**Background**

A builder of robot cells loads lathes and grinders with gearbox shafts. Each shaft is held by a round seat of 60 mm. The cells need a three-jaw centric pneumatic gripper that sets every shaft on the robot's axis and does not let go when the air fails. The builder buys 500 a year on a framework contract.

**Goals**

- Lift 55 kg by friction alone, with twice the needed grip at a friction coefficient of 0.1.
- Grip from outside with at least 4,900 N a jaw at 6 bar, over the whole stroke.
- Move each jaw 8 mm. Close within 0.5 s, open within 1 s.
- Keep at least 3,300 N of total grip with no air.
- Repeat the centre within 0.05 mm.
- Report open and closed to a 24 V DC input through M8 plugs. The switches must be replaceable with the gripper on the robot.
- Allow greasing without dismantling.

**Constraints**

- Air: 4 to 6.5 bar, 6 bar nominal, by 6 mm tube; some cells will later feed it through the robot's adapter plate.
- Robot side: three M8 screws and two 6 mm dowels on a 146 mm circle.
- Finger side: two M10 screws a jaw, 32 mm apart, with 14 mm centring seats, to take the fingers in stock.
- The gripping face must accept the cell's sprung pressure star: three 14 mm guide holes with 21 mm counterbores on a 100 mm circle.
- At most 125 mm from the robot face to the finger seats, and within a 225 mm circle with the jaws open, tubes and leads aside.
- At most 10.5 kg with fingers for the 60 mm seat.
- Dry machine shop with chips about: IP40.
- Price aim: €2,500 each.

## Design

**1. How hard the jaws must press**

Three jaws at 4,900 N press with 14,700 N. At a friction coefficient of 0.1 that holds 1,470 N, or 2.7 times the 540 N weight of a 55 kg shaft. The jaw force is therefore the harder target, and it sizes the drive.

**2. One piston for three jaws**

A cylinder behind each jaw would need 4,900 / 0.6 = 8,170 mm², a bore of 102 mm. Lying under jaws 40 mm deep, they would put the finger seats above 140 mm, and they would still need linking to centre the part. I use one axial piston that pulls a wedge hook. Its three sloping T-heads run in T-slots in the jaws, so all three jaws move together.

The slope is 20° from the axis, so 22 mm of piston stroke gives 22 × tan 20° = 8.0 mm a jaw.
- At 10° the stroke would be 45 mm. Hook and piston would each need 23 mm more room, and the finger seats would stand at about 159 mm.
- At 30° the bore would have to grow to about 160 mm, which is the whole outside of the barrel.

**3. Grip without air**

A check valve would trap the closing air, but a leaking seal would still let the part go. A self-locking wedge would need a far longer stroke. I choose springs that push the piston the closing way: 2,450 N closed and 3,870 N open.

The bore is 125 mm and the rod 32 mm. At 6 bar the rod side gives 11,468 mm² × 0.6 = 6,880 N. I allow 200 N for the seals and assume 60 % efficiency in wedge and guides.
- Closed, the weakest place: (6,880 + 2,450 − 200) × 2.75 × 0.6 = 15,000 N, or 5,000 N a jaw. A 120 mm bore would give 14,100 N and fail.
- Springs alone, closed: 2,250 × 2.75 × 0.6 = 3,700 N.
- Opening: 12,272 mm² at 4 bar gives 4,900 N against 3,870 N of springs and 200 N of seals.

At 6.5 bar a jaw presses with 5,300 N closed, 5,700 N at half stroke and 6,100 N open. These are the loads for the pieces.

**4. Springs inside the height**

Springs under a plain ceiling would add 32 mm and put the finger seats at 145 mm. Instead, six nested pairs stand in pockets, three between the jaw guides and three under them. Inner and outer coils are wound opposite ways so that they cannot catch.

The price is thin walls: about 2 mm between a spring pocket and a guide groove, and 2.5 mm under the wedge's room.

**5. Guides against tipping**

The part pushes a closed jaw outward 52 mm above the middle of the wedge contact: 5,300 N × 52 mm = 280 N·m. Each jaw has three ribs a side with 12° flanks, about 76 mm long and overlapping the housing by 5.2 mm. The peak pressure is 6 × 280,000 / (31 × 76²) = 9 MPa.

Bolted-in steel guide strips would carry more, but 9 MPa is far below the yield point of 7075-T6, which is above 350 MPa. The price aim settles it, and the grooves are cut straight into the housing and hard anodised. How their flanks wear has to be tested.

**6. The T-heads**

Closed, only the upper 12 mm of each T-head lies in its jaw. Without friction it would carry 3,230 / sin 20° = 9,450 N on 62 mm², about 150 MPa. Hook and jaws are therefore case-hardened 16MnCr5 with ground slopes.

A loaded jaw tips within its play and would bear on the T-head's top edge. The top 3 mm of each gripping face falls back by 5° to prevent this.

**7. Body and piston**

Housing, cylinder and piston are 7075-T6. The housing alone would weigh about 8 kg in steel instead of 2.9 kg, and break the mass limit.

The cylinder carries the bore up inside the housing on a spigot. With the piston on the floor at 6.5 bar, six M6 screws hold the joint against 7,450 N of air and 2,450 N of springs on the piston and 900 N of air on the spigot's end, 1,800 N each. Even in class 8.8, an M6 is tightened to about 9,000 N.

The piston stops on the cylinder floor and on the housing's underside. A pin clocks it to the rod, so that its spring pockets meet those of the housing. Quad rings seal piston and rod, and a PTFE band keeps the piston off the bore.

**8. Air and signals**

Closing air takes a short 5 mm way into a spring pocket. Opening air runs down a 3 mm way to the cylinder floor. Both ways continue to plugged ports in the robot face, for cells that feed air through the adapter.

A magnet in the piston works two bought switches in C-slots. An entry above each slot lets a switch come out sideways on the robot. The leads leave at the channel and are tied as a pair, each with a tag at both ends.

**9. Fingers and cover**

The top jaws are hollowed to a 30 mm radius that centres on the axis at half stroke, which leaves 4 mm a side to load the shaft. Sleeves of 14 mm take the shear, and M10 screws clamp.

A cover closes the middle. Over the jaws it reaches out to 34 mm, where the open jaws' T-slots end, and leaves 0.5 mm above the jaws.

**Making, at 500 a year**

No casting or forging die is used; all pieces but the springs are cut from bar, plate and sheet.
- Housing: turned and milled, guide flanks cut with a slitting cutter, hard anodised. The cutter needs a straight run through each guide.
- Cylinder: turned with bore and spigot in one chucking, honed, hard anodised, bore polished.
- Piston: turned, pockets milled, passivated.
- Wedge hook and base jaws: milled (the hook is turned first), case hardened, ground. The jaws' T-slots are broached, so they run right through.
- Top jaws: C45, milled, hardened only at the nose.
- Sleeves: turned, hardened, ground.
- Cover and name plate: laser cut.
- Springs: coiled cold, ends ground, shot peened.
- Bought: seals, guide band, magnet, switches, fittings, grease nipples, pins and screws.

**Assembly**

1. Fit the rod seal and start the three greased jaws in their guides.
2. Hold the wedge hook above the jaws' lips with its rod in the bore. Push each jaw in until its T-slot floor stops on the T-head, then lower the hook, which draws the jaws in.
3. Screw on the cover, turn the housing over and stand the springs in their pockets.
4. Press the piston down on the springs to its stop and fit the M12 rod screw with thread lock.
5. Fit the air-way seals and the cylinder with its static ring, then the six screws.
6. Fit switches, grease nipples, name plate, sleeves, top jaws and air fittings.

In service, grease goes in through a nipple in each jaw's outer end, with the jaws open. The M8 mounting screws are reached from the jaw side. The springs are preloaded, so the piston may only be released in a press. Should someone undo the rod screw without one, the screw must hold until the springs are slack, or the piston would fly. With the cylinder off, the hook rests on the floor of its room, 1.5 mm below its closed place, and the last springs go slack after another 42 − 1.5 = 40.5 mm. A 30 mm screw would let go after 19 mm, with 1,100 N still on the piston. The rod screw is therefore 55 mm long and threaded up to its head. It reaches 44 mm into the rod, which is tapped 47 mm deep.

**Check against the brief**

- 55 kg by friction: met by calculation, factor 2.7 at the rated grip.
- 4,900 N a jaw: 5,000 N at the weakest place by calculation. The margin is 2 % and rests on the assumed efficiency; to be tested.
- Stroke: met, 8.0 mm.
- Closing and opening times: 0.4 s and 0.8 s estimated; to be tested.
- Grip without air: 3,700 N at the weakest place by calculation; to be tested.
- Not letting go when the air fails: missed for a 55 kg shaft, which may slip on the springs alone.
- Centring within 0.05 mm: to be tested.
- Signals: to be tested, since the magnet must work the switches across 11 to 12 mm. The closed switch is placed for fully closed jaws; to report a shaft gripped at half stroke, it must be slid up 11 mm.
- Switch change and greasing: met, the 22 mm switches leave through 27 mm entries, and each jaw has its nipple.
- Opening at 4 bar: met by calculation, with 800 N to spare.
- Robot, finger and pressure-star interfaces: met, with three M8 screws and two 6 mm dowels on 146 mm, M10 threads 32 mm apart in 14 mm seats, and 14 mm holes with 21 mm counterbores on 100 mm.
- Air tube: met, both fittings take 6 mm.
- Height: met, 113 mm. Circle: met, 205 mm with jaws open.
- Mass: 9.2 kg estimated; to be weighed.
- IP40: met, the widest gap into the jaw room is 0.5 mm, and a 1 mm wire must stay out.
- Price: not costed; pieces, bought parts and assembly have to be priced before release. Guides cut in the housing, die-free making and local hardening of the top jaws serve it.

Weak spots:
- Without air, the springs hold about 4,900 N at half stroke. At a friction coefficient of 0.1 that carries only 50 kg, so a 55 kg shaft may slip and people must stay clear. A pilot-operated check valve with a hand vent must hold the closing air in, at the closing port or in the adapter plate that feeds it. Its place has to be worked out: the port leaves only 33 mm to the 225 mm circle, and a valve in the adapter plate needs the builder's word. So does its pilot line, since 4 bar of opening air must unlock it against up to 6.5 bar held in. How long the grip then lasts has to be tested, the robot must set the shaft down within that time, and the valve adds to the price.
- The 2 mm walls beside the spring pockets carry air pressure and need a pressure-cycling test.
- The jaw room is not sealed, so coolant can enter.

I have not yet put the check valve into the model below. It holds up the release.

design.py (build123d, millimetres) builds the pieces and their assembly, and ends with product, the parts list, where each made piece names the folder of its shop programs. Its other words: bodies: what moves as one, the first standing still; joins: how the copies of a body hold; joints: a tree, each at 0 in the pose drawn; flexible: thin and springy; stops: copies that meet at the end of a range; loops: pins that close a linkage; springs: their two ends; cables: drawn only; order: each copy with the way it comes from, and how far; show: about six seconds of the product at work; along: threaded on before the wire is fixed; in_place: wound, tied or threaded where it sits; yearly: how many are made in a year; spec: the ratings, loads, sizes and flows of such a product; drives: what moves each axis; tools: tool points with their payload; tolerances: datums, sizes and fits that matter, by piece. Part 1 of 2:

FILE: design.py
"""Three-jaw centric pneumatic gripper, size 160: wedge-hook drive, 8 mm a jaw, closed by air and springs."""
import math

from build123d import *


HEIGHT = 111  # robot face to jaw face
JAW_ANGLES = (180, 300, 60)
FLAT_ANGLES = (0, 120, 240)
WEDGE_ANGLE = 20  # from the piston's axis
PISTON_STROKE = 22
WEDGE_SLOPE = math.tan(math.radians(WEDGE_ANGLE))
JAW_STROKE = PISTON_STROKE * WEDGE_SLOPE
EDGE = 0.5
REAM_ROOM = 0.5  # drilled past a reamer
LEAD_W, LEAD_L = 0.6, 1.6  # lead-in wherever a seal passes
LEAD_IN = 0.6  # on the jaws' noses, the T-slots' mouths and the T-heads

# Tapped holes as (thread, pitch, core drill, thread depth, drill depth)
COVER_TAP = (3, 0.5, 2.5, 7.5, 9.5)
STAR_TAP = (5, 0.8, 4.2, 10, 12)
CYLINDER_TAP = (6, 1, 5, 14, 17)
PORT_TAP = (9.73, 0.907, 8.8, 6.5, 10.5)  # G1/8 to ISO 228
PLUG_TAP = (4, 0.7, 3.3, 5.5, 7)
ROD_TAP = (12, 1.75, 10.2, 47, 52)  # deep, so that the rod screw holds until the springs are slack
FINGER_TAP = (10, 1.5, 8.5, 19, 23)
NIPPLE_TAP = (6, 1, 5, 9, 48)  # its core runs on as the grease way

# Housing: depths are below the jaw face.
HOUSING_D, HOUSING_H = 190, 81
BARREL_D = 160
FLANGE_FLAT, FLANGE_TOP, FLANGE_UNDER = 83.5, 26, 40
HEAD_FLAT, BEVEL_W, BEVEL_ANGLE = 72.5, 4.5, 30
BEVEL_H = BEVEL_W / math.tan(math.radians(BEVEL_ANGLE))
MOUNT_R, MOUNT_D, SCALLOP_D = 73, 9, 16.5  # three M8 screws to the robot's adapter plate
STAR_R, STAR_D, STAR_DEPTH = 50, 14, 26  # seats for the optional pressure star
STAR_SEAT_D, STAR_SEAT_DEPTH, STAR_SEAT_EDGE, STAR_SCREW_DEPTH = 21, 3, 0.3, 14
RECESS_D = 76
PLATE_L, PLATE_W, PLATE_T, PLATE_GAP = 44, 12, 0.5, 0.3
PLATE_ANGLE, PLATE_AT = 120, (57.5, 35.5)
ROOM_D, ROOM_DEPTH, ROOM_REACH = 36, 44, 33  # room for the wedge hook
CEILING_DEPTH = 64
ROD_BORE, ROD_SEAL_DEPTH = 32, 58

# Quad rings on piston and rod: AS568 section, in glands for sliding seals that squeeze them by 9 %.
QUAD_CORD, QUAD_LOBE_D, QUAD_WAIST = 3.53, 1.3, 2.7
GLAND_DEPTH, GLAND_W = 3.2, 4
ROD_SEAL_BORE = 31.34
ROD_GROOVE_D = ROD_BORE + 2 * GLAND_DEPTH

# Spring pockets in housing and piston, three between the guides and three under them. A step in the housing and a post in the piston centre each inner spring.
SPRING_R, POCKET_D, POCKET_LEAD = 39.5, 36, 1
# Angles, depths of the outer and the inner spring's seat below the jaw face, diameters of step and post
MAIN_POCKETS = (FLAT_ANGLES, 32, 29, 26.5, 19.4)
SIDE_POCKETS = (JAW_ANGLES, 47.5, 46.5, 28, 22)
SPRING_POCKETS = (MAIN_POCKETS, SIDE_POCKETS)

# Multi-tooth guide. The disc cutters leave its corners without a radius
SLOT_W = 27
SLOT_DEPTH, GROOVE_SPAN = 38, 38
RIB_COUNT, RIB_PITCH, RIB_FIRST = 3, 7.5, 13
RIB_H, RIB_T, FLANK_ANGLE = 5.5, 3.5, 12
RIB_DEPTHS = [RIB_FIRST + k * RIB_PITCH for k in range(RIB_COUNT)]
SIDE_PLAY, FLANK_PLAY, GUIDE_RELIEF = 0.03, 0.04, 0.3  # on the running faces, and on those that stay clear
# Plus or minus, on the housing's milled guides, on a jaw's ground sides, and on flanks and slopes that are ground on the angle plate
GUIDE_LIMIT, SIDE_LIMIT, SLANT_LIMIT = 0.02, 0.005, 0.015

# Air ways.
OPEN_PORT_ANGLE, CLOSE_PORT_ANGLE = 105, 135
PORT_ANGLES = (OPEN_PORT_ANGLE, CLOSE_PORT_ANGLE)
PORT_DEPTH, PORT_FACE_R, PORT_FACE_D = 59, 79, 17
AIR_D, AIR_R, AIR_CROSS_Z = 3, 71, 9
AIR_CROSS_D, AIR_INNER_R = 5, 46  # the closing way ends in a spring pocket
AIR_CORD, AIR_SEAT_D, AIR_SEAT_DEPTH = 1.5, 6.5, 1.2
AIR_SEAL_BORE = AIR_SEAT_D - 2 * AIR_CORD
FEED_GROOVE_R, FEED_GROOVE_W, FEED_GROOVE_DEPTH = (38, 56), 10, 1  # leads air under the piston

# Sensor channel, with two 4 mm C-slots.
CHANNEL_ANGLE, CHANNEL_W = 258, 14
CHANNEL_FLOOR_R = 73.5
C_SLOT_R, C_SLOT_D, C_SLOT_NECK, C_SLOT_L = 70.7, 4.3, 3.2, 29
C_SLOT_SIDES = (-3.3, 3.3)
ENTRY_W, ENTRY_L, ENTRY_DEPTH = 5, 27, 42  # lets a switch into its slot while the gripper is bolted on

# Cylinder: heights are above the robot face.
CYLINDER_H = HEIGHT - HOUSING_H
BORE_D, FLOOR_T = 125, 7
SPIGOT_BORE, SPIGOT_PLAY, SPIGOT_TOP = 132, 0.06, 46.5
STATIC_CORD, STATIC_GROOVE_D, STATIC_GROOVE_W, STATIC_SEAL_Z = 2, 129, 2.8, 40
CYLINDER_SCREW_ANGLES = range(30, 360, 60)
CYLINDER_SCREW_HOLE, CYLINDER_SCREW_SEAT_D, CYLINDER_SCREW_SEAT_DEPTH = 6.6, 11, 7
MOUNT_DOWEL_ANGLES, MOUNT_DOWEL_D, MOUNT_DOWEL_DEPTH = (60, 180), 6, 10  # 6 H7 for ISO 8734 dowels
PIN_D, PIN_L, PIN_SEAT_DEPTH = 4, 8, 5  # clocking pins, m6 in H7 and shut in by the other piece
PIN_HOLE_D, PIN_HOLE_DEPTH = 4.1, 3.5
CYLINDER_PIN_ANGLE, PISTON_PIN_R = 300, 12

# Piston: heights are above its stop ring.
PISTON_D, PISTON_T, STOP_H = 124.5, 16, 1
STOP_RING_R, BOSS_D = (45, 55), 38.5
PISTON_TOP = STOP_H + PISTON_T
BOSS_TOP = PISTON_TOP + STOP_H
ROD_SEAT_Z = 12  # deep enough to centre the rod before the clocking pin meets it
SPRING_FLOOR_Z, POCKET_FILLET = 3.5, 0.5  # the radius joins each pocket's floor to its wall
BAND_Z, BAND_W, BAND_T, BAND_GROOVE_D = 6, 4, 1.5, 121.8
PISTON_GROOVE_D, PISTON_SEAL_Z = BORE_D - 2 * GLAND_DEPTH, 12.3
ROD_SCREW_HOLE, ROD_SCREW_HEAD, ROD_SCREW_SINK_D = 13, 26.88, 27.5
HUB_CORD, HUB_SEAT_D, HUB_SEAT_DEPTH = 2.5, 18, 2
MAGNET_D, MAGNET_L, MAGNET_R, MAGNET_ANGLE, MAGNET_HOLE = 6, 10, 55, 261, 6.1

# Grip-keeping springs, in six nested pairs: wire, outer diameter, active coils, free length. The outer one of a pair is right-handed, the inner left-handed.
# Over the stroke none passes 900 MPa or a range of 335 MPa (EN 13906-1), and none is slender enough to buckle.
OUTER_SPRING = (3.8, 35, 8, 106)
INNER_SPRING = (3, 26, 11.5, 107)
SIDE_SPRING = (3, 35, 6, 93)
INNER_SIDE_SPRING = (2.4, 27.5, 8, 96)
SPRING_Z = FLOOR_T + SPRING_FLOOR_Z
OUTER_SPRING_L, INNER_SPRING_L, SIDE_SPRING_L, INNER_SIDE_SPRING_L = (HEIGHT - seat - SPRING_Z for pockets in SPRING_POCKETS for seat in pockets[1:3])

# Cover plate.
COVER_D, COVER_T, COVER_FLAT = 75, 2, 34
COVER_SCREW_R, COVER_SCREW_HOLE, COVER_SCREW_HEAD, COVER_SINK_D = 25, 3.6, 6, 6.4

# Jaws: x runs outward from the middle between the two screws, z up from the face that joins them.
JAW_R, JAW_PROUD = 60.5, 2
FINGER_PITCH = 32
FINGER_HOLES = (-FINGER_PITCH / 2, FINGER_PITCH / 2)
JAW_END, PAD_START = 32, -25.5
JAW_STEP, JAW_NOSE = 4.5, -50.5  # the part that runs under the cover
JAW_H = JAW_PROUD + SLOT_DEPTH - GUIDE_RELIEF
JAW_W = SLOT_W - 2 * SIDE_PLAY
JAW_ROOT_W = SLOT_W - 2 * GUIDE_RELIEF
JAW_SIDE_H = 10  # ground band above the ribs
LIP_T, T_SLOT_T, T_SLOT_W, T_NECK_W = 7, 8, 19, 9
T_FILLET, T_EDGE = 1, 0.8  # in the corners of T-slot and T-head, and the chamfer that clears it
LIP_DROP = 3  # a rounded step: the T-slot's floor stands above its lips, and stops the jaw on its T-head at assembly
LIP_TOP = JAW_STEP + LIP_DROP
NIPPLE_DEPTH, NIPPLE_SEAT_D, NIPPLE_SEAT_DEPTH = 29, 13, 3.5  # grease nipple, sunk in the outer end
GREASE_D, GREASE_BRANCH_X = 3, -18  # ways to both guides and to the T-slot
GREASE_POCKET_D, GREASE_POCKET_Y, GREASE_POCKET_TOP = 10, 17.5, 12  # across all ribs, at mid-length where they bear least
SLEEVE_SEAT_D, SLEEVE_SEAT_DEPTH = 14, 3
SLEEVE_D, SLEEVE_BORE, SLEEVE_L, SLEEVE_EDGE = 13.98, 10.5, 5.6, 0.4

# Top jaw: it grips a round of 60 at half stroke.
FINGER_W, FINGER_H, FINGER_HEEL_H, FINGER_CREASE = 25, 35, 12, 6
GRIP_R, GRIP_CENTRE = 30, -64.5
GRIP_LEDGE_W, GRIP_LEAD_H, GRIP_LEAD_ANGLE, GRIP_BLEND = 1.2, 3, 30, 1.5
CHIN_START, CHIN_ANGLE = -27.5, 30
FINGER_HOLE_D, FINGER_SEAT_D, FINGER_SEAT_Z = 11, 18, 19

# Wedge hook: its origin is the middle of its top.
WEDGE_H, HUB_D, HUB_FILLET = 17, 33, 4.5
HOOK_W, WEB_W, HOOK_PLAY = 18.5, 8.5, 0.06
HOOK_REACH, WEB_REACH = 38, 33.5  # a T-head ends in an upright face, its outer lead-in
HOOK_INNER, HOOK_OUTER = LIP_T + HOOK_PLAY, LIP_T + T_SLOT_T - HOOK_PLAY
EASE_H, EASE_ANGLE = 3, 5  # end relief at the top of each inner face, so that a gripping jaw doesn't tip onto the T-head's edge
EASE_SLOPE = math.tan(math.radians(WEDGE_ANGLE - EASE_ANGLE))
ROD_D, ROD_RELIEF_D, ROD_RELIEF_W, ROD_RELIEF_R = 31.96, 31.3, 2.5, 0.8  # relief DIN 509 E
WEDGE_CLEAR = 1.5  # to the cover when open; as much is left to the room's floor when closed
WEDGE_Z = HEIGHT - COVER_T - WEDGE_CLEAR - PISTON_STROKE
WEDGE_L = WEDGE_Z - FLOOR_T - ROD_SEAT_Z
WEDGE_NOSE = JAW_R + JAW_NOSE + (HEIGHT + JAW_PROUD - JAW_STEP - WEDGE_Z) * WEDGE_SLOPE  # where a jaw's sloping end passes the wedge's top

# Fittings, sensors and leads.
TUBE_D, FITTING_D, FITTING_HEX, FITTING_STUD = 6, 11.5, 13, 5
NIPPLE_HEX, NIPPLE_HEAD, NIPPLE_STUD = 7, 3, 6
STRAIGHT_L, ELBOW_REACH, ELBOW_RISE = 15.5, 14, 18
SENSOR_D, SENSOR_L, SENSOR_OUTLET, SENSOR_CLAMP = 4, 22, 9, -7
SENSOR_LIFT = 0.22  # its screw lifts a switch against the lips of the slot
SENSOR_R = C_SLOT_R + SENSOR_LIFT
SENSOR_BACK = CHANNEL_FLOOR_R - SENSOR_R
CLOSED_SENSOR_Z = FLOOR_T + PISTON_TOP - MAGNET_L / 2
LEAD_D, LEAD_GRIP_D, LEAD_GAP = 2.4, 2.3, 3.4
PLUG_D, PLUG_BODY_L, PLUG_NUT_L, PLUG_THREAD_L, SHRINK_L = 10, 25, 7.5, 6.5, 11
MARKER_L, MARKER_W, MARKER_T, MARKER_MOUTH = 30, 10, 3, 1.6
TIE_W, TIE_T, TIE_HEAD = 2.5, 0.8, 4.2

ON_FLOOR = (Align.CENTER, Align.CENTER, Align.MIN)
HANGING = (Align.CENTER, Align.CENTER, Align.MAX)


def polar(radius, angle, z=0, side=0):
    """The point at radius along a ray, and side to its left."""
    return Vector(radius, side, z).rotate(Axis.Z, angle)


def radial(radius, angle, z):
    """A plane that faces outward along a ray, with its x up."""
    return Plane(polar(radius, angle, z), x_dir=(0, 0, 1), z_dir=polar(1, angle))


def slope_plane(x, z):
    """Square to the wedge's slope: its x runs outward through lip and hook, its z up the slope."""
    lean = math.radians(WEDGE_ANGLE)
    return Plane((x, 0, z), x_dir=(math.cos(lean), 0, math.sin(lean)), z_dir=(-math.sin(lean), 0, math.cos(lean)))


def on_slope(x0, z0, behind, z):
    """The x at height z of a sloping face that lies behind the slope through x0, z0."""
    return x0 + behind / math.cos(math.radians(WEDGE_ANGLE)) + (z0 - z) * WEDGE_SLOPE


def slot_x(behind, z):
    return on_slope(JAW_NOSE, -JAW_STEP, behind, z)


def hook_x(behind, z):
    return on_slope(WEDGE_NOSE, 0, behind, z)


def ease_x(z):
    """The x at height z of a T-head's end relief."""
    return hook_x(HOOK_INNER, -EASE_H) - (z + EASE_H) * EASE_SLOPE


def outline(points, plane=Plane.XZ):
    with BuildSketch(plane) as sketch:
        with BuildLine():
            Polyline(*points, close=True)
        make_face()
    return sketch.sketch


def groove(face_d, root_d, z, width):
    """The corners of a ring groove, going up."""
    return [(face_d / 2, z - width / 2), (root_d / 2, z - width / 2), (root_d / 2, z + width / 2), (face_d / 2, z + width / 2)]


def flank(y, play=0):
    """Half the thickness of a guide rib at y from the jaw's middle."""
    return RIB_T / 2 - play - (y - (SLOT_W + GROOVE_SPAN) / 4) * math.tan(math.radians(FLANK_ANGLE))


def ribs(root, tip, face_z, play=0):
    """The corners of one side's ribs, going down."""
    return [(y, face_z - depth + way * flank(y, play)) for depth in RIB_DEPTHS for y, way in ((root, 1), (tip, 1), (tip, -1), (root, -1))]


def both_sides(points):
    return points + [(-y, z) for y, z in reversed(points)]


def guide_section():
    return both_sides([(SLOT_W / 2, 0), *ribs(SLOT_W / 2, GROOVE_SPAN / 2, 0), (SLOT_W / 2, -SLOT_DEPTH)])


def on_guide_mouth(edge):
    at = edge @ 0.5
    return (math.hypot(at.X, at.Y) > HOUSING_D / 2 - EDGE / 4 and at.Z > -SLOT_DEPTH - EDGE
            and min(abs(at.rotate(Axis.Z, -angle).Y) for angle in JAW_ANGLES) < GROOVE_SPAN / 2 + EDGE)


def jaw_section():
    side, root = JAW_W / 2, JAW_ROOT_W / 2
    return both_sides([(side, 0), (side, -JAW_SIDE_H), (root, -JAW_SIDE_H), *ribs(root, root + RIB_H, -JAW_PROUD, FLANK_PLAY), (root, -JAW_H)])


def hook_section():
    """A T-head from the side, with a lead-in at the foot of both its faces and the end relief at the top of the inner one."""
    outer_lead = (hook_x(HOOK_OUTER, 0) - HOOK_REACH) / WEDGE_SLOPE
    inner_lead = LEAD_IN / (1 - WEDGE_SLOPE) - WEDGE_H
    return [(hook_x(HOOK_OUTER, 0), 0), (HOOK_REACH, outer_lead), (HOOK_REACH, -WEDGE_H),
            (hook_x(HOOK_INNER, -WEDGE_H) + LEAD_IN, -WEDGE_H), (hook_x(HOOK_INNER, inner_lead), inner_lead), (ease_x(-EASE_H), -EASE_H), (ease_x(0), 0)]


def t_slot_mouths():
    """Neck and slot where they open in the top of the lips, as (from x, to x, width)."""
    end = slot_x(LIP_T + T_SLOT_T, -JAW_STEP) - LIP_DROP - 2 * LEAD_IN
    return [(JAW_NOSE - T_FILLET, end, T_NECK_W), (slot_x(LIP_T, -LIP_TOP), end, T_SLOT_W)]


def mouth(d, edge=EDGE):
    """The chamfer of a hole that goes down from z = 0."""
    with BuildPart() as cone:
        Cone(d / 2 - edge, d / 2 + edge, 2 * edge, align=HANGING)
    return cone.part


def tapped(tap):
    """The room of a tapped hole, down from z = 0."""
    thread, _, core, thread_depth, drill_depth = tap
    with BuildPart() as hole:
        Cylinder(thread / 2, thread_depth, align=HANGING)
        Cylinder(core / 2, drill_depth, align=HANGING)
    return hole.part


def sensor_channel(z, length):
    """Its floor, full width from z up over length, with a round run-out beyond."""
    with BuildSketch(radial(CHANNEL_FLOOR_R, CHANNEL_ANGLE, z + length / 2)) as sketch:
        SlotCenterToCenter(length, CHANNEL_W)
    return sketch.sketch


def c_slots(z):
    with BuildSketch(Plane.XY.offset(z).rotated((0, 0, CHANNEL_ANGLE))) as sketch:
        with Locations(*[(C_SLOT_R, side) for side in C_SLOT_SIDES]):
            Circle(C_SLOT_D / 2)
            Rectangle(C_SLOT_D, C_SLOT_NECK, align=(Align.MIN, Align.CENTER))
    return sketch.sketch


def make_housing():
    rim, barrel, skirt, rod = HOUSING_D / 2, BARREL_D / 2, SPIGOT_BORE / 2, ROD_BORE / 2
    underside = Plane((0, 0, -HOUSING_H), x_dir=(1, 0, 0), z_dir=(0, 0, -1))

    def below(radius, angles):
        return [underside.shift_origin(polar(radius, a, -HOUSING_H)) for a in angles]

    with BuildPart() as housing:
        revolve(outline([
            (ROOM_D / 2, -COVER_T), (RECESS_D / 2, -COVER_T), (RECESS_D / 2, 0), (rim - EDGE, 0), (rim, -EDGE),
            (rim, EDGE - FLANGE_UNDER), (rim - EDGE, -FLANGE_UNDER), (barrel, -FLANGE_UNDER),
            (barrel, EDGE - HOUSING_H), (barrel - EDGE, -HOUSING_H), (skirt + LEAD_W, -HOUSING_H), (skirt, LEAD_L - HOUSING_H),
            (skirt, -CEILING_DEPTH), (rod + EDGE, -CEILING_DEPTH), (rod, EDGE - CEILING_DEPTH),
            *groove(ROD_BORE, ROD_GROOVE_D, -ROD_SEAL_DEPTH, GLAND_W),
            (rod, -ROOM_DEPTH - EDGE), (rod + EDGE, -ROOM_DEPTH), (ROOM_D / 2, -ROOM_DEPTH)]), Axis.Z)
        # Bevelled flats that step down to the mounting flange
        step = [(HEAD_FLAT - BEVEL_W, 0), (rim, 0), (rim, -FLANGE_UNDER), (FLANGE_FLAT, -FLANGE_UNDER),
                (FLANGE_FLAT, -FLANGE_TOP), (HEAD_FLAT, -FLANGE_TOP), (HEAD_FLAT, -BEVEL_H)]
        for angle in FLAT_ANGLES:
            extrude(outline(step).rotate(Axis.Z, angle), rim, both=True, mode=Mode.SUBTRACT)
        # Jaw guides with a lead-in round their mouths, and the wedge hook's room under them
        for angle in JAW_ANGLES:
            extrude(outline(guide_section(), Plane.YZ).rotate(Axis.Z, angle), rim + 1, dir=polar(1, angle), mode=Mode.SUBTRACT)
        chamfer(housing.edges().filter_by(on_guide_mouth), EDGE)
        with BuildSketch(Plane.XY.offset(-ROOM_DEPTH)):
            with PolarLocations(ROOM_REACH / 2, 3, JAW_ANGLES[0]):
                SlotCenterToCenter(ROOM_REACH, SLOT_W)
        extrude(amount=ROOM_DEPTH - SLOT_DEPTH, mode=Mode.SUBTRACT)
        # Holes and the name plate's pocket in the jaw face
        with PolarLocations(MOUNT_R, 3):
            CounterBoreHole(MOUNT_D / 2, SCALLOP_D / 2, FLANGE_TOP)
        with PolarLocations(STAR_R, 3):
            CounterBoreHole(STAR_D / 2, STAR_SEAT_D / 2, STAR_SEAT_DEPTH, STAR_DEPTH)
            add(mouth(STAR_SEAT_D, STAR_SEAT_EDGE), mode=Mode.SUBTRACT)
        with Locations(*[radial(MOUNT_R - SCALLOP_D / 2, a, -STAR_SCREW_DEPTH) for a in FLAT_ANGLES]):
            Hole(STAR_TAP[0] / 2, STAR_TAP[3])
        with Locations(*[polar(COVER_SCREW_R, a, -COVER_T) for a in FLAT_ANGLES]):
            add(tapped(COVER_TAP), mode=Mode.SUBTRACT)
        with BuildSketch(Plane.XY.rotated((0, 0, PLATE_ANGLE))):
            with Locations(PLATE_AT):
                SlotOverall(PLATE_L + 2 * PLATE_GAP, PLATE_W + 2 * PLATE_GAP, rotation=90)
        extrude(amount=-PLATE_T, mode=Mode.SUBTRACT)
        # Spring pockets and the joint to the cylinder
        for angles, outer_seat, inner_seat, step_d, _ in SPRING_POCKETS:
            with Locations(*[plane.offset(CEILING_DEPTH - HOUSING_H) for plane in below(SPRING_R, angles)]):
                CounterBoreHole(step_d / 2, POCKET_D / 2, CEILING_DEPTH - outer_seat, CEILING_DEPTH - inner_seat)
                add(mouth(POCKET_D, POCKET_LEAD), mode=Mode.SUBTRACT)
        with Locations(*below(MOUNT_R, CYLINDER_SCREW_ANGLES)):
            add(tapped(CYLINDER_TAP), mode=Mode.SUBTRACT)
        with Locations(*below(MOUNT_R, [CYLINDER_PIN_ANGLE])):
            CounterSinkHole(PIN_HOLE_D / 2, PIN_HOLE_D / 2 + EDGE, PIN_HOLE_DEPTH, 90)
        # Air ports and ways
        with Locations(*[radial(PORT_FACE_R, a, -PORT_DEPTH) for a in PORT_ANGLES]):
            Cylinder(PORT_FACE_D / 2, rim - barrel, align=ON_FLOOR, mode=Mode.SUBTRACT)
            add(tapped(PORT_TAP), mode=Mode.SUBTRACT)
        with Locations(radial(PORT_FACE_R, CLOSE_PORT_ANGLE, -PORT_DEPTH)):
            Hole(AIR_CROSS_D / 2, PORT_FACE_R - AIR_INNER_R)
        with Locations(*below(AIR_R, PORT_ANGLES)):
            CounterBoreHole(AIR_D / 2, AIR_SEAT_D / 2, AIR_SEAT_DEPTH, HOUSING_H - PORT_DEPTH)
        # The sensor channel runs up through the flange
        extrude(sensor_channel(-HOUSING_H, HOUSING_H - FLANGE_TOP), rim - CHANNEL_FLOOR_R, mode=Mode.SUBTRACT)
        extrude(c_slots(-HOUSING_H), C_SLOT_L, mode=Mode.SUBTRACT)
        with BuildSketch(radial(C_SLOT_R - C_SLOT_D / 2, CHANNEL_ANGLE, -ENTRY_DEPTH)):
            with Locations(*[(0, side) for side in C_SLOT_SIDES]):
                SlotOverall(ENTRY_L, ENTRY_W)
        extrude(amount=barrel - C_SLOT_R, mode=Mode.SUBTRACT)
    return housing.part


def make_cylinder():
    barrel, spigot_d, bore = BARREL_D / 2, SPIGOT_BORE - SPIGOT_PLAY, BORE_D / 2

    def below(radius, angles):
        return [Plane(polar(radius, a), z_dir=(0, 0, -1)) for a in angles]

    with BuildPart() as cylinder:
        revolve(outline([
            (0, 0), (barrel - EDGE, 0), (barrel, EDGE), (barrel, CYLINDER_H - EDGE), (barrel - EDGE, CYLINDER_H), (spigot_d / 2, CYLINDER_H),
            *groove(spigot_d, STATIC_GROOVE_D, STATIC_SEAL_Z, STATIC_GROOVE_W),
            (spigot_d / 2, SPIGOT_TOP - LEAD_L), (spigot_d / 2 - LEAD_W, SPIGOT_TOP), (bore + LEAD_W, SPIGOT_TOP), (bore, SPIGOT_TOP - LEAD_L),
            (bore, FLOOR_T), (0, FLOOR_T)]), Axis.Z)
        with PolarLocations(MOUNT_R, 3):
            Hole(MOUNT_D / 2)
        with Locations(*below(MOUNT_R, MOUNT_DOWEL_ANGLES)):
            Hole(MOUNT_DOWEL_D / 2, MOUNT_DOWEL_DEPTH)
        with Locations(*below(MOUNT_R, CYLINDER_SCREW_ANGLES)):
            CounterBoreHole(CYLINDER_SCREW_HOLE / 2, CYLINDER_SCREW_SEAT_D / 2, CYLINDER_SCREW_SEAT_DEPTH)
        with Locations(polar(MOUNT_R, CYLINDER_PIN_ANGLE, CYLINDER_H)):
            Hole(PIN_D / 2, PIN_SEAT_DEPTH)
        # Both air ways go on to plugged hose-free ports in the robot face
        with Locations(*below(AIR_R, PORT_ANGLES)):
            Hole(AIR_D / 2)
            add(tapped(PLUG_TAP), mode=Mode.SUBTRACT)
        with Locations(radial(barrel, OPEN_PORT_ANGLE, AIR_CROSS_Z)):
            Hole(AIR_D / 2, barrel - bore + 1)
            add(tapped(PLUG_TAP), mode=Mode.SUBTRACT)
        with BuildSketch(Plane.XY.offset(FLOOR_T).rotated((0, 0, OPEN_PORT_ANGLE))):
            SlotCenterPoint((sum(FEED_GROOVE_R) / 2, 0), (FEED_GROOVE_R[1], 0), FEED_GROOVE_W)
        extrude(amount=-FEED_GROOVE_DEPTH, mode=Mode.SUBTRACT)
        extrude(sensor_channel(0, CYLINDER_H), barrel - CHANNEL_FLOOR_R + 1, mode=Mode.SUBTRACT)
        extrude(c_slots(0), CYLINDER_H, mode=Mode.SUBTRACT)
    return cylinder.part


def make_piston():
    rim, seat, (ring_in, ring_out) = PISTON_D / 2, ROD_BORE / 2, STOP_RING_R
    sink_depth = (ROD_SCREW_SINK_D - ROD_SCREW_HOLE) / 2
    with BuildPart() as piston:
        revolve(outline([
            (ROD_SCREW_HOLE / 2, STOP_H + sink_depth), (ROD_SCREW_SINK_D / 2, STOP_H),
            (ring_in - STOP_H, STOP_H), (ring_in, 0), (ring_out, 0), (ring_out + STOP_H, STOP_H), (rim - EDGE, STOP_H), (rim, STOP_H + EDGE),
            *groove(PISTON_D, BAND_GROOVE_D, BAND_Z, BAND_W),
            *groove(PISTON_D, PISTON_GROOVE_D, PISTON_SEAL_Z, GLAND_W),
            (rim, PISTON_TOP - EDGE), (rim - EDGE, PISTON_TOP), (BOSS_D / 2 + STOP_H, PISTON_TOP), (BOSS_D / 2, BOSS_TOP),
            (seat + EDGE, BOSS_TOP), (seat, BOSS_TOP - EDGE), (seat, ROD_SEAT_Z), (HUB_SEAT_D / 2, ROD_SEAT_Z),
            (HUB_SEAT_D / 2, ROD_SEAT_Z - HUB_SEAT_DEPTH), (ROD_SCREW_HOLE / 2, ROD_SEAT_Z - HUB_SEAT_DEPTH)]), Axis.Z)
        # Ring pockets for the springs
        for angles, *_, post_d in SPRING_POCKETS:
            post, wall, lead_z = post_d / 2, POCKET_D / 2, PISTON_TOP - POCKET_LEAD
            with BuildSketch(Plane.XZ, mode=Mode.PRIVATE) as profile:
                root = (wall, SPRING_FLOOR_Z)
                Polygon((post - POCKET_LEAD, PISTON_TOP), (post, lead_z), (post, SPRING_FLOOR_Z), root,
                        (wall, lead_z), (wall + POCKET_LEAD, PISTON_TOP), align=None)
                fillet(profile.vertices().sort_by_distance(root)[0], POCKET_FILLET)
            pocket = revolve(profile.sketch, Axis.Z, mode=Mode.PRIVATE)
            with PolarLocations(SPRING_R, 3, angles[0]):
                add(pocket, mode=Mode.SUBTRACT)
        with Locations(polar(MAGNET_R, MAGNET_ANGLE, PISTON_TOP)):
            Hole(MAGNET_HOLE / 2, MAGNET_L)
        with Locations((PISTON_PIN_R, 0, ROD_SEAT_Z)):
            Hole(PIN_D / 2, PIN_SEAT_DEPTH)
    return piston.part


def t_head():
    """A sloping T-head on the end of its web"""
    with BuildPart() as head:
        extrude(outline(hook_section()), HOOK_W / 2, both=True)
        chamfer(head.faces().filter_by(Axis.Y).edges(), T_EDGE)
        Box(WEB_REACH, WEB_W, WEDGE_H, align=(Align.MIN, Align.CENTER, Align.MAX))
        web_sides = head.faces().filter_by(Axis.Y).sort_by(Axis.X)[:2]
        fillet(web_sides.edges().filter_by_position(Axis.X, WEDGE_NOSE, HOOK_REACH), T_FILLET)
    return head.part


def make_wedge_hook():
    rod, head = ROD_D / 2, t_head()
    rod_end = Plane((0, 0, -WEDGE_L), z_dir=(0, 0, -1))
    with BuildPart() as wedge:
        # Hub, three webs and their T-heads
        with BuildSketch() as star:
            Circle(HUB_D / 2)
            with PolarLocations(WEB_REACH / 2, 3, JAW_ANGLES[0]):
                Rectangle(WEB_REACH, WEB_W)
            fillet([v for v in star.vertices() if Vector(v).length < HUB_D / 2 + 1 and abs(v.Y) > 1], HUB_FILLET)
        extrude(amount=-WEDGE_H)
        with PolarLocations(0, 3, JAW_ANGLES[0]):
            add(head)
        # Piston rod, with a rounded grinding relief under the hub
        with BuildSketch(Plane.XZ) as profile:
            root = (ROD_RELIEF_D / 2, -WEDGE_H)
            Polygon((0, -WEDGE_L), (rod - LEAD_W, -WEDGE_L), (rod, LEAD_L - WEDGE_L), (rod, -WEDGE_H - ROD_RELIEF_W),
                    (ROD_RELIEF_D / 2, -WEDGE_H - ROD_RELIEF_W / 2), root, (HUB_D / 2, -WEDGE_H), (0, -WEDGE_H / 2), align=None)
            fillet(profile.vertices().sort_by_distance(root)[0], ROD_RELIEF_R)
        revolve(axis=Axis.Z)
        with Locations(rod_end):
            add(tapped(ROD_TAP), mode=Mode.SUBTRACT)
        with Locations(rod_end.shift_origin((PISTON_PIN_R, 0, -WEDGE_L))):
            CounterSinkHole(PIN_HOLE_D / 2, PIN_HOLE_D / 2 + EDGE, PIN_HOLE_DEPTH, 90)
    return wedge.part


def t_slot_section():
    """Square to the slope, with x = 0 on the jaw's sloping end"""
    neck = T_NECK_W / 2
    half = [(-1, neck), (LIP_T - T_EDGE, neck), (LIP_T, neck + T_EDGE), (LIP_T, T_SLOT_W / 2), (LIP_T + T_SLOT_T, T_SLOT_W / 2)]
    with BuildSketch() as slot:
        Polygon(*[(x, -y) for x, y in half], *reversed(half), align=None)
        corners = slot.vertices().group_by(Axis.Y)
        fillet(corners[0] + corners[-1], T_FILLET)
    return slot.sketch


def make_base_jaw():
    slope = slope_plane(JAW_NOSE, -JAW_STEP)
    nose = Plane(slope.origin, z_dir=-slope.x_dir)
    with BuildPart() as jaw:
        extrude(outline(jaw_section(), Plane.YZ.offset(JAW_END)), JAW_END - slot_x(0, 0), dir=(-1, 0, 0))
        # Sloping end, with a lead-in round sides and ribs
        split(bisect_by=nose.offset(-LEAD_IN), keep=Keep.BOTTOM)
        extrude(jaw.faces().filter_by(nose)[0], LEAD_IN, taper=45)
        # Steps under the cover and down to the lips
        with Locations((PAD_START, 0, 0)):
            Box(JAW_H, SLOT_W, JAW_STEP, align=(Align.MAX, Align.CENTER, Align.MAX), mode=Mode.SUBTRACT)
        with BuildSketch(Plane.XZ):
            with Locations((slot_x(LIP_T + T_SLOT_T, -JAW_STEP), -LIP_TOP)):
                RectangleRounded(JAW_H, LIP_TOP, LIP_DROP, align=(Align.MAX, Align.MIN))
        extrude(amount=SLOT_W / 2, both=True, mode=Mode.SUBTRACT)
        # T-slot for the wedge hook, with a lead-in round its mouth
        extrude(slope * t_slot_section(), 2 * JAW_H, both=True, mode=Mode.SUBTRACT)
        for start, end, width in t_slot_mouths():
            with BuildSketch(Plane(((start + end) / 2, 0, -LIP_TOP), x_dir=(1, 0, 0), z_dir=(0, 0, -1))):
                RectangleRounded(end - start + 2 * LEAD_IN, width + 2 * LEAD_IN, T_FILLET + LEAD_IN)
            extrude(amount=2 * LEAD_IN, taper=45, mode=Mode.SUBTRACT)
        # Grease way from the nipple to the T-slot's floor and to a pocket across the ribs of each side
        with Locations(radial(JAW_END - NIPPLE_SEAT_DEPTH, 0, -NIPPLE_DEPTH)):
            Cylinder(NIPPLE_SEAT_D / 2, NIPPLE_SEAT_DEPTH, align=ON_FLOOR, mode=Mode.SUBTRACT)
            add(tapped(NIPPLE_TAP), mode=Mode.SUBTRACT)
            with Locations((0, 0, -NIPPLE_TAP[4])):
                Cone(0, NIPPLE_TAP[2] / 2, 0.18 * NIPPLE_TAP[2], align=HANGING, mode=Mode.SUBTRACT)
        with Locations(Plane((GREASE_BRANCH_X, 0, -NIPPLE_DEPTH), z_dir=nose.z_dir)):
            Cylinder(GREASE_D / 2, LIP_T + T_SLOT_T, align=ON_FLOOR, mode=Mode.SUBTRACT)
        with Locations(Plane.XZ.shift_origin((0, 0, -NIPPLE_DEPTH))):
            Hole(GREASE_D / 2)
        with BuildSketch(Plane.XY.offset(-JAW_H)):
            with PolarLocations(GREASE_POCKET_Y + RIB_H / 2, 2, 90):
                SlotCenterToCenter(RIB_H, GREASE_POCKET_D)
        extrude(amount=JAW_H - GREASE_POCKET_TOP, mode=Mode.SUBTRACT)
        with Locations(*[(x, 0) for x in FINGER_HOLES]):
            add(tapped(FINGER_TAP), mode=Mode.SUBTRACT)
            Hole(SLEEVE_SEAT_D / 2, SLEEVE_SEAT_DEPTH)
    return jaw.part


def make_top_jaw():
    chin_h = (CHIN_START - GRIP_CENTRE) * math.tan(math.radians(CHIN_ANGLE))
    ledge_r, ledge_z = GRIP_R + GRIP_LEDGE_W, FINGER_H - GRIP_LEAD_H
    with BuildPart() as ledge:
        Cone(ledge_r, ledge_r + GRIP_LEAD_H * math.tan(math.radians(GRIP_LEAD_ANGLE)), GRIP_LEAD_H, align=ON_FLOOR)
        fillet(ledge.edges().sort_by(Axis.Z)[0], GRIP_BLEND)
    with BuildPart() as finger:
        extrude(outline([(CHIN_START, 0), (JAW_END, 0), (JAW_END, FINGER_HEEL_H), (FINGER_CREASE, FINGER_H),
                         (GRIP_CENTRE, FINGER_H), (GRIP_CENTRE, chin_h)]), FINGER_W / 2, both=True)
        # Hollow gripping face, with a ledge that blends into a lead-in at its top
        with Locations((GRIP_CENTRE, 0)):
            Hole(GRIP_R)
        with Locations((GRIP_CENTRE, 0, ledge_z)):
            add(ledge.part, mode=Mode.SUBTRACT)
        with Locations(*[(x, 0, FINGER_H) for x in FINGER_HOLES]):
            CounterBoreHole(FINGER_HOLE_D / 2, FINGER_SEAT_D / 2, FINGER_H - FINGER_SEAT_Z)
        with Locations(*[(x, 0) for x in FINGER_HOLES]):
            Hole(SLEEVE_SEAT_D / 2, SLEEVE_SEAT_DEPTH)
    return finger.part


def make_centring_sleeve():
    with BuildPart() as sleeve:
        Cylinder(SLEEVE_D / 2, SLEEVE_L, align=ON_FLOOR)
        chamfer(sleeve.edges().filter_by(GeomType.CIRCLE), SLEEVE_EDGE)
        Hole(SLEEVE_BORE / 2)
    return sleeve.part


def make_cover_plate():
    with BuildPart() as cover:
        with BuildSketch():
            Circle(COVER_D / 2)
            with PolarLocations(COVER_FLAT, 3, JAW_ANGLES[0]):
                Rectangle(SLOT_W, COVER_D, align=(Align.MIN, Align.CENTER), mode=Mode.SUBTRACT)
        extrude(amount=COVER_T)
        with Locations(*[polar(COVER_SCREW_R, a, COVER_T) for a in FLAT_ANGLES]):
            CounterSinkHole(COVER_SCREW_HOLE / 2, COVER_SINK_D / 2, counter_sink_angle=90)
    return cover.part


def make_name_plate():
    with BuildPart() as plate:
        with BuildSketch():
            SlotOverall(PLATE_L, PLATE_W)
        extrude(amount=PLATE_T)
    return plate.part


def tube(outer_d, inner_d, length):
    with BuildPart() as ring:
        Cylinder(outer_d / 2, length, align=ON_FLOOR)
        Hole(inner_d / 2)
    return ring.part


def make_outer_spring():
    wire, outer_d = OUTER_SPRING[:2]
    return tube(outer_d, outer_d - 2 * wire, OUTER_SPRING_L)


def make_inner_spring():
    wire, outer_d = INNER_SPRING[:2]
    return tube(outer_d, outer_d - 2 * wire, INNER_SPRING_L)


def make_side_spring():
    wire, outer_d = SIDE_SPRING[:2]
    return tube(outer_d, outer_d - 2 * wire, SIDE_SPRING_L)


def make_inner_side_spring():
    wire, outer_d = INNER_SIDE_SPRING[:2]
    return tube(outer_d, outer_d - 2 * wire, INNER_SIDE_SPRING_L)


# Bought parts

def make_guide_band():
    return tube(BAND_GROOVE_D + 2 * BAND_T, BAND_GROOVE_D, BAND_W - 0.1)


def make_o_ring(bore, cord):
    with BuildPart() as ring:
        Torus((bore + cord) / 2, cord / 2)
    return ring.part


def make_quad_ring(bore):
    lobe_pitch = QUAD_CORD - QUAD_LOBE_D
    with BuildPart() as ring:
        with BuildSketch(Plane.XZ):
            with Locations(((bore + QUAD_CORD) / 2, 0)):
                Rectangle(QUAD_WAIST, QUAD_WAIST)
                with GridLocations(lobe_pitch, lobe_pitch, 2, 2):
                    Circle(QUAD_LOBE_D / 2)
        revolve(axis=Axis.Z)
    return ring.part


def hexagon(across_flats, z):
    with BuildSketch(Plane.XY.offset(z)) as sketch:
        RegularPolygon(across_flats / 2, 6, major_radius=False)
    return sketch.sketch


def make_cap_screw(d, length, head_d, key):
    with BuildPart() as screw:
        Cylinder(head_d / 2, d, align=ON_FLOOR)
        fillet(screw.edges().sort_by(Axis.Z)[-1], 0.1 * d)
        Cylinder(d / 2, length, align=HANGING)
        chamfer(screw.edges().sort_by(Axis.Z)[0], 0.6)
        # Socket with a chamfered mouth and a coned floor
        extrude(hexagon(key, d), -0.55 * d, mode=Mode.SUBTRACT)
        with Locations((0, 0, d)):
            add(mouth(key, 0.1 * key), mode=Mode.SUBTRACT)
        with Locations((0, 0, 0.45 * d)):
            Cone(0.15 * key, 0.48 * key, 0.15 * key, align=HANGING, mode=Mode.SUBTRACT)
    return screw.part


def make_sunk_screw(d, length, head_d, key):
    with BuildPart() as screw:
        revolve(outline([(0, 0), (head_d / 2, 0), (d / 2, (d - head_d) / 2), (d / 2, 0.1 * d - length), (0.4 * d, -length), (0, -length)]), Axis.Z)
        extrude(hexagon(key, 0), -0.44 * d, mode=Mode.SUBTRACT)
    return screw.part


def make_set_screw(d, length, key):
    with BuildPart() as screw:
        Cylinder(d / 2, length, align=HANGING)
        chamfer(screw.edges().sort_by(Axis.Z)[0], 0.12 * d)
        extrude(hexagon(key, 0), -0.4 * length, mode=Mode.SUBTRACT)
    return screw.part


def make_grease_nipple():
    """Funnel type to DIN 3405, form A, M6."""
    with BuildPart() as nipple:
        Cylinder(NIPPLE_TAP[0] / 2, NIPPLE_STUD, align=HANGING)
        chamfer(nipple.edges().sort_by(Axis.Z)[0], EDGE)
        extrude(hexagon(NIPPLE_HEX, 0), NIPPLE_HEAD)
        with Locations((0, 0, NIPPLE_HEAD)):
            Cone(1, 2.8, 1.5, align=HANGING, mode=Mode.SUBTRACT)
    return nipple.part


def make_round(d, length, edge):
    with BuildPart() as pin:
        Cylinder(d / 2, length, align=ON_FLOOR)
        chamfer(pin.edges().filter_by(GeomType.CIRCLE), edge)
    return pin.part


def push_in_socket(length):
    """Body and release collar of a socket for 6 mm tube, up from z = 0."""
    r = FITTING_D / 2
    with BuildPart() as socket:
        revolve(outline([(0, 0), (r - 1, 0), (r, 1), (r, length - 3.5), (r - EDGE, length - 3), (r - 1.5, length - 3), (r - 1.5, length - 1.4),
                         (r, length - 1.4), (r, length - EDGE), (r - EDGE, length), (0, length)]), Axis.Z)
        with Locations((0, 0, length)):
            CounterSinkHole(TUBE_D / 2, TUBE_D / 2 + EDGE, 13, 90)
    return socket.part


def make_straight_fitting():
    with BuildPart() as fitting:
        add(push_in_socket(STRAIGHT_L))
        extrude(hexagon(FITTING_HEX, 0), 5)
        Cylinder(PORT_TAP[0] / 2, FITTING_STUD, align=HANGING)
        Hole(TUBE_D / 2 - 1)
    return fitting.part


def make_elbow_fitting():
    heel = FITTING_D / 2
    with BuildPart() as fitting:
        Cylinder(PORT_TAP[0] / 2, FITTING_STUD, align=HANGING)
        extrude(hexagon(FITTING_HEX, 0), 4)
        Cylinder(4.5, ELBOW_REACH - TUBE_D / 2 - EDGE, align=ON_FLOOR)
        with Locations(Plane((-heel, 0, ELBOW_REACH), z_dir=(1, 0, 0))):
            add(push_in_socket(ELBOW_RISE + heel))
        with Locations(Plane((ELBOW_RISE, 0, ELBOW_REACH), z_dir=(1, 0, 0))):
            Hole(TUBE_D / 2 - EDGE, ELBOW_RISE + TUBE_D / 2)
        Hole(TUBE_D / 2 - 1, ELBOW_REACH)
    return fitting.part


def make_sensor():
    """Potted magnetic switch for a 4 mm C-slot; its lead leaves sideways"""
    with BuildPart() as sensor:
        Cylinder(SENSOR_D / 2, SENSOR_L)
        Box(SENSOR_BACK, C_SLOT_NECK - 0.4, SENSOR_L, align=(Align.MIN, Align.CENTER, Align.CENTER))
        with Locations(Plane((0, 0, SENSOR_CLAMP), z_dir=(1, 0, 0))):
            Hole(1)
    return sensor.part


def make_plug_body():
    """Moulded grip with a ribbed strain relief; the lead enters at z = 0."""
    relief = [corner for z in (2, 4.2, 6.4, 8.6) for corner in groove(7, 5.6, z, 0.9)]
    with BuildPart() as body:
        revolve(outline([(0, 0), (3.5, 0), *relief, (3.8, 10), (4.6, 18), (4.6, PLUG_BODY_L), (0, PLUG_BODY_L)]), Axis.Z)
    return body.part


def make_plug_nut():
    """Coupling screw M8 x 1 with three pins, to IEC 61076-2-104."""
    r, top = PLUG_D / 2, PLUG_NUT_L + PLUG_THREAD_L
    with BuildPart() as nut:
        revolve(outline([(0, 0), (r - EDGE, 0), (r, EDGE), *groove(PLUG_D, PLUG_D - 1, PLUG_NUT_L / 2, 1), (r, PLUG_NUT_L - EDGE),
                         (r - EDGE, PLUG_NUT_L), (3.3, PLUG_NUT_L), (3.3, PLUG_NUT_L + 1), (4, PLUG_NUT_L + 1.7), (4, top - EDGE), (4 - EDGE, top),
                         (2.8, top), (2.8, PLUG_NUT_L), (0, PLUG_NUT_L)]), Axis.Z)
        with PolarLocations(r + 0.2, 16):
            Cylinder(0.5, PLUG_NUT_L, align=ON_FLOOR, mode=Mode.SUBTRACT)
        with PolarLocations(1.7, 3, 0, 270):
            Cylinder(0.5, top - 1, align=ON_FLOOR)
    return nut.part


def make_lead_sleeve():
    return tube(LEAD_D + 0.8, LEAD_D, SHRINK_L)


def make_marker():
    """Milky label pocket on two open eyes that clip onto the lead, which runs along x."""
    eye = LEAD_D / 2 + TIE_T
    with BuildPart() as marker:
        with BuildSketch(Plane.YZ):
            with Locations((2, eye + 1 + MARKER_T / 2)):
                RectangleRounded(MARKER_W, MARKER_T, 1)
                Rectangle(MARKER_W - 2, MARKER_T - 2, mode=Mode.SUBTRACT)
        extrude(amount=MARKER_L / 2, both=True)
        with BuildSketch(Plane.YZ.offset(-MARKER_L / 2), Plane.YZ.offset(MARKER_L / 2 - TIE_W)):
            Circle(eye)
            Rectangle(LEAD_D, eye + 1.5, align=(Align.CENTER, Align.MIN))
            Circle(LEAD_GRIP_D / 2, mode=Mode.SUBTRACT)
            Rectangle(MARKER_MOUTH, eye, align=(Align.CENTER, Align.MAX), mode=Mode.SUBTRACT)
        extrude(amount=TIE_W)
    return marker.part


def make_cable_tie(span=0):
    """Drawn tight round one lead along x, or round two that lie span apart, and cut off at the head."""
    with BuildPart() as tie:
        with BuildSketch(Plane.YZ):
            SlotOverall(span + LEAD_D + 2 * TIE_T + 0.1, LEAD_D + 2 * TIE_T)
            SlotOverall(span + LEAD_D, LEAD_GRIP_D, mode=Mode.SUBTRACT)
        extrude(amount=TIE_W / 2, both=True)
        with Locations((0, -(span + LEAD_D + TIE_T + TIE_HEAD) / 2, 0)):
            Box(TIE_HEAD, TIE_HEAD, TIE_HEAD)
            Box(TIE_W, TIE_T, TIE_HEAD, mode=Mode.SUBTRACT)
    return tie.part


# Places

def along(x, y, z, heading):
    """A place on a lead, with its x pointing on toward the plug."""
    return Pos(x, y, z) * Rot(0, 0, heading)


def station(place, ahead=0, left=0):
    """A point of a lead's run, with the way it goes there."""
    return ["housing", list((place * Pos(ahead, left, 0)).position), list(place.x_axis.direction)]


JAWS = [Rot(0, 0, a) * Pos(JAW_R, 0, HEIGHT + JAW_PROUD) for a in JAW_ANGLES]
MAIN_SEATS, SIDE_SEATS = ([polar(SPRING_R, a, SPRING_Z) for a in angles] for angles, *_ in SPRING_POCKETS)
OPEN_SENSOR = Rot(0, 0, CHANNEL_ANGLE) * Pos(SENSOR_R, C_SLOT_SIDES[0], CLOSED_SENSOR_Z + PISTON_STROKE) * Rot(180, 0, 0)
CLOSED_SENSOR = Rot(0, 0, CHANNEL_ANGLE) * Pos(SENSOR_R, C_SLOT_SIDES[1], CLOSED_SENSOR_Z)
SENSORS = (OPEN_SENSOR, CLOSED_SENSOR)
NEAR_MARKERS, MARKER_STAGGER = along(-52, -98, 30, 193), -10
PAIR_TIES, MARKER_TIE = (-9.5, -0.8, 8.3), -2
LOOP = (along(-97, -105.5, 20, 174), along(-131.5, -91.5, 10, 131))
LOOP_TIE = along(-147.5, -57.5, 3, 93)
PLUG_MARKERS = (along(-122.5, 10.5, 6.5, 70), along(-135.5, 20.5, 4, 77))
PLUGS = (along(-109.5, 45.5, PLUG_D / 2, 68), along(-126, 56, PLUG_D / 2, 70))
FORWARD, BACKWARD, OVER = Rot(0, 90, 0), Rot(0, 0, 180), Rot(180, 0, 0)


def lead(k):
    """From sensor k through the tied loop to its plug."""
    way = (-1, 1)[k]
    return [station(SENSORS[k] * Pos(SENSOR_BACK, 0, SENSOR_OUTLET)),
            station(SENSORS[k] * Pos(SENSOR_BACK, 0, SENSOR_OUTLET), 6),
            station(NEAR_MARKERS, (-20, MARKER_STAGGER - MARKER_L / 2)[k], way * LEAD_GAP / 2),
            *[station(NEAR_MARKERS, x, way * LEAD_GAP / 2) for x in (*PAIR_TIES, MARKER_L / 2)],
            *[station(place, 0, way * LEAD_D / 2) for place in LOOP],
            *[station(LOOP_TIE, x, way * LEAD_D / 2) for x in (-2, 0, 2)],
            *[station(PLUG_MARKERS[k], x) for x in (-MARKER_L / 2, MARKER_TIE - 2, MARKER_TIE, MARKER_TIE + 2, MARKER_L / 2)],
            station(PLUGS[k], -SHRINK_L), station(PLUGS[k])]


def sensor_way(k):
    """Up its C-slot to the entry, then out."""
    rise = HEIGHT - ENTRY_DEPTH - SENSORS[k].position.Z
    return [[0, 0, rise], list(polar(35, CHANNEL_ANGLE))]


def side_points(width):
    """A point (y, z) on both sides of a guide or a jaw."""
    return both_sides([(width / 2, -JAW_SIDE_H / 2)])


def flank_points(face_z, play=0):
    """A point (y, z) on every flank of a guide or a jaw."""
    y = (SLOT_W + GROOVE_SPAN) / 4
    return both_sides([(y, face_z - depth + way * flank(y, play)) for depth in RIB_DEPTHS for way in (1, -1)])


def copies(name, count):
    return [f"{name}-{k + 1}" for k in range(count)]

if __name__ == "__main__":
    base_jaw, top_jaw, sleeve = make_base_jaw(), make_top_jaw(), make_centring_sleeve()
    outer_spring, inner_spring = make_outer_spring(), make_inner_spring()
    side_spring, inner_side_spring, nipple = make_side_spring(), make_inner_side_spring(), make_grease_nipple()
    jaw_screw, cylinder_screw = make_cap_screw(10, 35, 16, 8), make_cap_screw(6, 35, 10, 5)
    cover_screw, port_plug, sensor_screw = make_sunk_screw(3, 8, COVER_SCREW_HEAD, 2), make_set_screw(4, 4, 2), make_set_screw(2, 4, 0.9)
    pin, air_seal = make_round(PIN_D, PIN_L, 0.4), make_o_ring(AIR_SEAL_BORE, AIR_CORD)
    sensor, plug_body, plug_nut, lead_sleeve = make_sensor(), make_plug_body(), make_plug_nut(), make_lead_sleeve()
    marker, marker_tie, pair_tie = make_marker(), make_cable_tie(), make_cable_tie(LEAD_GAP)
    rod_screw_z = FLOOR_T + STOP_H + (ROD_SCREW_SINK_D - ROD_SCREW_HEAD) / 2
    cover_screw_z = HEIGHT - (COVER_SINK_D - COVER_SCREW_HEAD) / 2
    assembly = Compound(children=[
        Pos(0, 0, HEIGHT) * make_housing(),  # Housing-1
        Pos(0, 0, 0) * make_cylinder(),  # Cylinder-1
        Pos(0, 0, FLOOR_T) * make_piston(),  # Piston-1
        Pos(0, 0, WEDGE_Z) * make_wedge_hook(),  # Wedge hook-1
        *[jaw * base_jaw for jaw in JAWS],  # Base jaw
        *[jaw * top_jaw for jaw in JAWS],  # Top jaw
        *[jaw * Pos(x, 0, -SLEEVE_SEAT_DEPTH) * sleeve for jaw in JAWS for x in FINGER_HOLES],  # Centring sleeve
        *[jaw * Pos(x, 0, FINGER_SEAT_Z) * jaw_screw for jaw in JAWS for x in FINGER_HOLES],  # Jaw screw
        *[jaw * Pos(JAW_END - NIPPLE_SEAT_DEPTH, 0, -NIPPLE_DEPTH) * FORWARD * nipple for jaw in JAWS],  # Grease nipple
        Pos(0, 0, HEIGHT - COVER_T) * make_cover_plate(),  # Cover plate-1
        *[Pos(polar(COVER_SCREW_R, a, cover_screw_z)) * cover_screw for a in FLAT_ANGLES],  # Cover screw
        Rot(0, 0, PLATE_ANGLE) * Pos(*PLATE_AT, HEIGHT - PLATE_T) * Rot(0, 0, 90) * make_name_plate(),  # Name plate-1
        *[Pos(at) * outer_spring for at in MAIN_SEATS],  # Outer spring
        *[Pos(at) * inner_spring for at in MAIN_SEATS],  # Inner spring
        *[Pos(at) * side_spring for at in SIDE_SEATS],  # Side spring
        *[Pos(at) * inner_side_spring for at in SIDE_SEATS],  # Inner side spring
        Pos(0, 0, rod_screw_z) * OVER * make_sunk_screw(12, 55, ROD_SCREW_HEAD, 8),  # Rod screw-1
        *[Pos(polar(MOUNT_R, a, CYLINDER_SCREW_SEAT_DEPTH)) * OVER * cylinder_screw for a in CYLINDER_SCREW_ANGLES],  # Cylinder screw
        Pos(PISTON_PIN_R, 0, FLOOR_T + ROD_SEAT_Z - PIN_SEAT_DEPTH) * pin,  # Clocking pin-1
        Pos(polar(MOUNT_R, CYLINDER_PIN_ANGLE, CYLINDER_H - PIN_SEAT_DEPTH)) * pin,  # Clocking pin-2
        Pos(polar(MAGNET_R, MAGNET_ANGLE, FLOOR_T + PISTON_TOP - MAGNET_L)) * make_round(MAGNET_D, MAGNET_L, 0.2),  # Magnet-1
        Pos(0, 0, FLOOR_T + BAND_Z - BAND_W / 2) * make_guide_band(),  # Guide band-1
        Pos(0, 0, FLOOR_T + PISTON_SEAL_Z) * make_quad_ring(PISTON_GROOVE_D),  # Piston seal-1
        Pos(0, 0, HEIGHT - ROD_SEAL_DEPTH) * make_quad_ring(ROD_SEAL_BORE),  # Rod seal-1
        Pos(0, 0, STATIC_SEAL_Z) * make_o_ring(STATIC_GROOVE_D, STATIC_CORD),  # Cylinder seal-1
        Pos(0, 0, FLOOR_T + ROD_SEAT_Z - HUB_SEAT_DEPTH / 2) * make_o_ring(HUB_SEAT_D - 2 * HUB_CORD, HUB_CORD),  # Hub seal-1
        *[Pos(polar(AIR_R, a, CYLINDER_H + AIR_SEAT_DEPTH / 2)) * air_seal for a in PORT_ANGLES],  # Air way seal
        *[Pos(polar(AIR_R, a, 0.3)) * OVER * port_plug for a in PORT_ANGLES],  # Port plug
        radial(BARREL_D / 2 - 0.3, OPEN_PORT_ANGLE, AIR_CROSS_Z).location * port_plug,  # Port plug-3
        radial(PORT_FACE_R, OPEN_PORT_ANGLE, HEIGHT - PORT_DEPTH).location * make_straight_fitting(),  # Straight fitting-1
        radial(PORT_FACE_R, CLOSE_PORT_ANGLE, HEIGHT - PORT_DEPTH).location * make_elbow_fitting(),  # Elbow fitting-1
        *[place * sensor for place in SENSORS],  # Magnetic switch
        *[place * Pos(4 - C_SLOT_D / 2 - SENSOR_LIFT, 0, SENSOR_CLAMP) * FORWARD * sensor_screw for place in SENSORS],  # Switch screw
        *[place * FORWARD * plug_body for place in PLUGS],  # Plug body
        *[place * Pos(PLUG_BODY_L, 0, 0) * FORWARD * plug_nut for place in PLUGS],  # Plug coupling
        *[place * Pos(-SHRINK_L, 0, 0) * FORWARD * lead_sleeve for place in PLUGS],  # Lead sleeve
        PLUG_MARKERS[0] * Rot(-80, 0, 0) * marker,  # Marker tag-1
        PLUG_MARKERS[1] * marker,  # Marker tag-2
        NEAR_MARKERS * Pos(0, -LEAD_GAP / 2, 0) * BACKWARD * marker,  # Marker tag-3
        NEAR_MARKERS * Pos(MARKER_STAGGER, LEAD_GAP / 2, 0) * BACKWARD * OVER * marker,  # Marker tag-4
        *[place * Pos(MARKER_TIE, 0, 0) * marker_tie for place in PLUG_MARKERS],  # Marker tie
        *[NEAR_MARKERS * Pos(x, 0, 0) * BACKWARD * pair_tie for x in PAIR_TIES],  # Pair tie
        LOOP_TIE * BACKWARD * make_cable_tie(LEAD_D),  # Loop tie-1
    ])

HARD_ANODISED, NICKEL = "#9c8f66 anodised aluminium", "#c8c6c0 nickel-plated brass"
PLUG = "M8 plug, male, 3 pins, moulded on the switch's lead"
UP, DOWN = [0, 0, 1], [0, 0, -1]

product = {
    "name": "Three-jaw centric pneumatic gripper",
    "yearly": 500,
    "pieces": {
        "Housing": {"folder": "housing", "material": "aluminium 7075-T6", "finish": HARD_ANODISED},
        "Cylinder": {"folder": "cylinder", "material": "aluminium 7075-T6", "finish": HARD_ANODISED},
        "Piston": {"folder": "piston", "material": "aluminium 7075-T6", "finish": "aluminium"},
        "Wedge hook": {"folder": "wedge_hook", "material": "case-hardening steel 16MnCr5", "finish": "steel"},
        "Base jaw": {"folder": "base_jaw", "material": "case-hardening steel 16MnCr5", "finish": "blackened steel"},
        "Top jaw": {"folder": "top_jaw", "material": "steel C45", "finish": "#98948e steel"},
        "Centring sleeve": {"folder": "centring_sleeve", "material": "steel C45", "finish": "steel"},
        "Cover plate": {"folder": "cover_plate", "material": "stainless steel 304", "finish": "#85828a stainless steel"},
        "Name plate": {"folder": "name_plate", "material": "aluminium 5052-H32", "finish": "#14284b anodised aluminium"},
        "Outer spring": {"folder": "outer_spring", "material": "spring steel", "finish": "steel"},
        "Inner spring": {"folder": "inner_spring", "material": "spring steel", "finish": "steel"},
        "Side spring": {"folder": "side_spring", "material": "spring steel", "finish": "steel"},
        "Inner side spring": {"folder": "inner_side_spring", "material": "spring steel", "finish": "steel"},
        "Grease nipple": {"bought": "DIN 3405 A funnel grease nipple M6", "material": "steel", "finish": "zinc steel", "grams": 1.7,
                          "threads": [{"male": True, "d": NIPPLE_TAP[0], "pitch": NIPPLE_TAP[1], "from": [0, 0, 0], "to": [0, 0, -NIPPLE_STUD]}]},
        "Jaw screw": {"bought": "ISO4762 M10x35", "finish": "zinc steel"},
        "Cover screw": {"bought": "DIN 7991 countersunk socket screw M3x8, A2", "material": "stainless steel 304", "finish": "stainless steel", "grams": 0.5,
                        "threads": [{"male": True, "d": COVER_TAP[0], "pitch": COVER_TAP[1], "from": [0, 0, -1.7], "to": [0, 0, -8]}]},
        "Rod screw": {"bought": "ISO10642 M12x55"},
        "Cylinder screw": {"bought": "ISO4762 M6x35"},
        "Port plug": {"bought": "ISO4026 M4x4"},
        "Clocking pin": {"bought": "ISO2338 4x8"},
        "Magnet": {"bought": "MAGNET 6x10"},
        "Guide band": {"bought": "piston guide strip 3.9 x 1.5, filled PTFE, cut for bore 125", "material": "PTFE", "finish": "brown plastic", "grams": 6, "flexible": True},
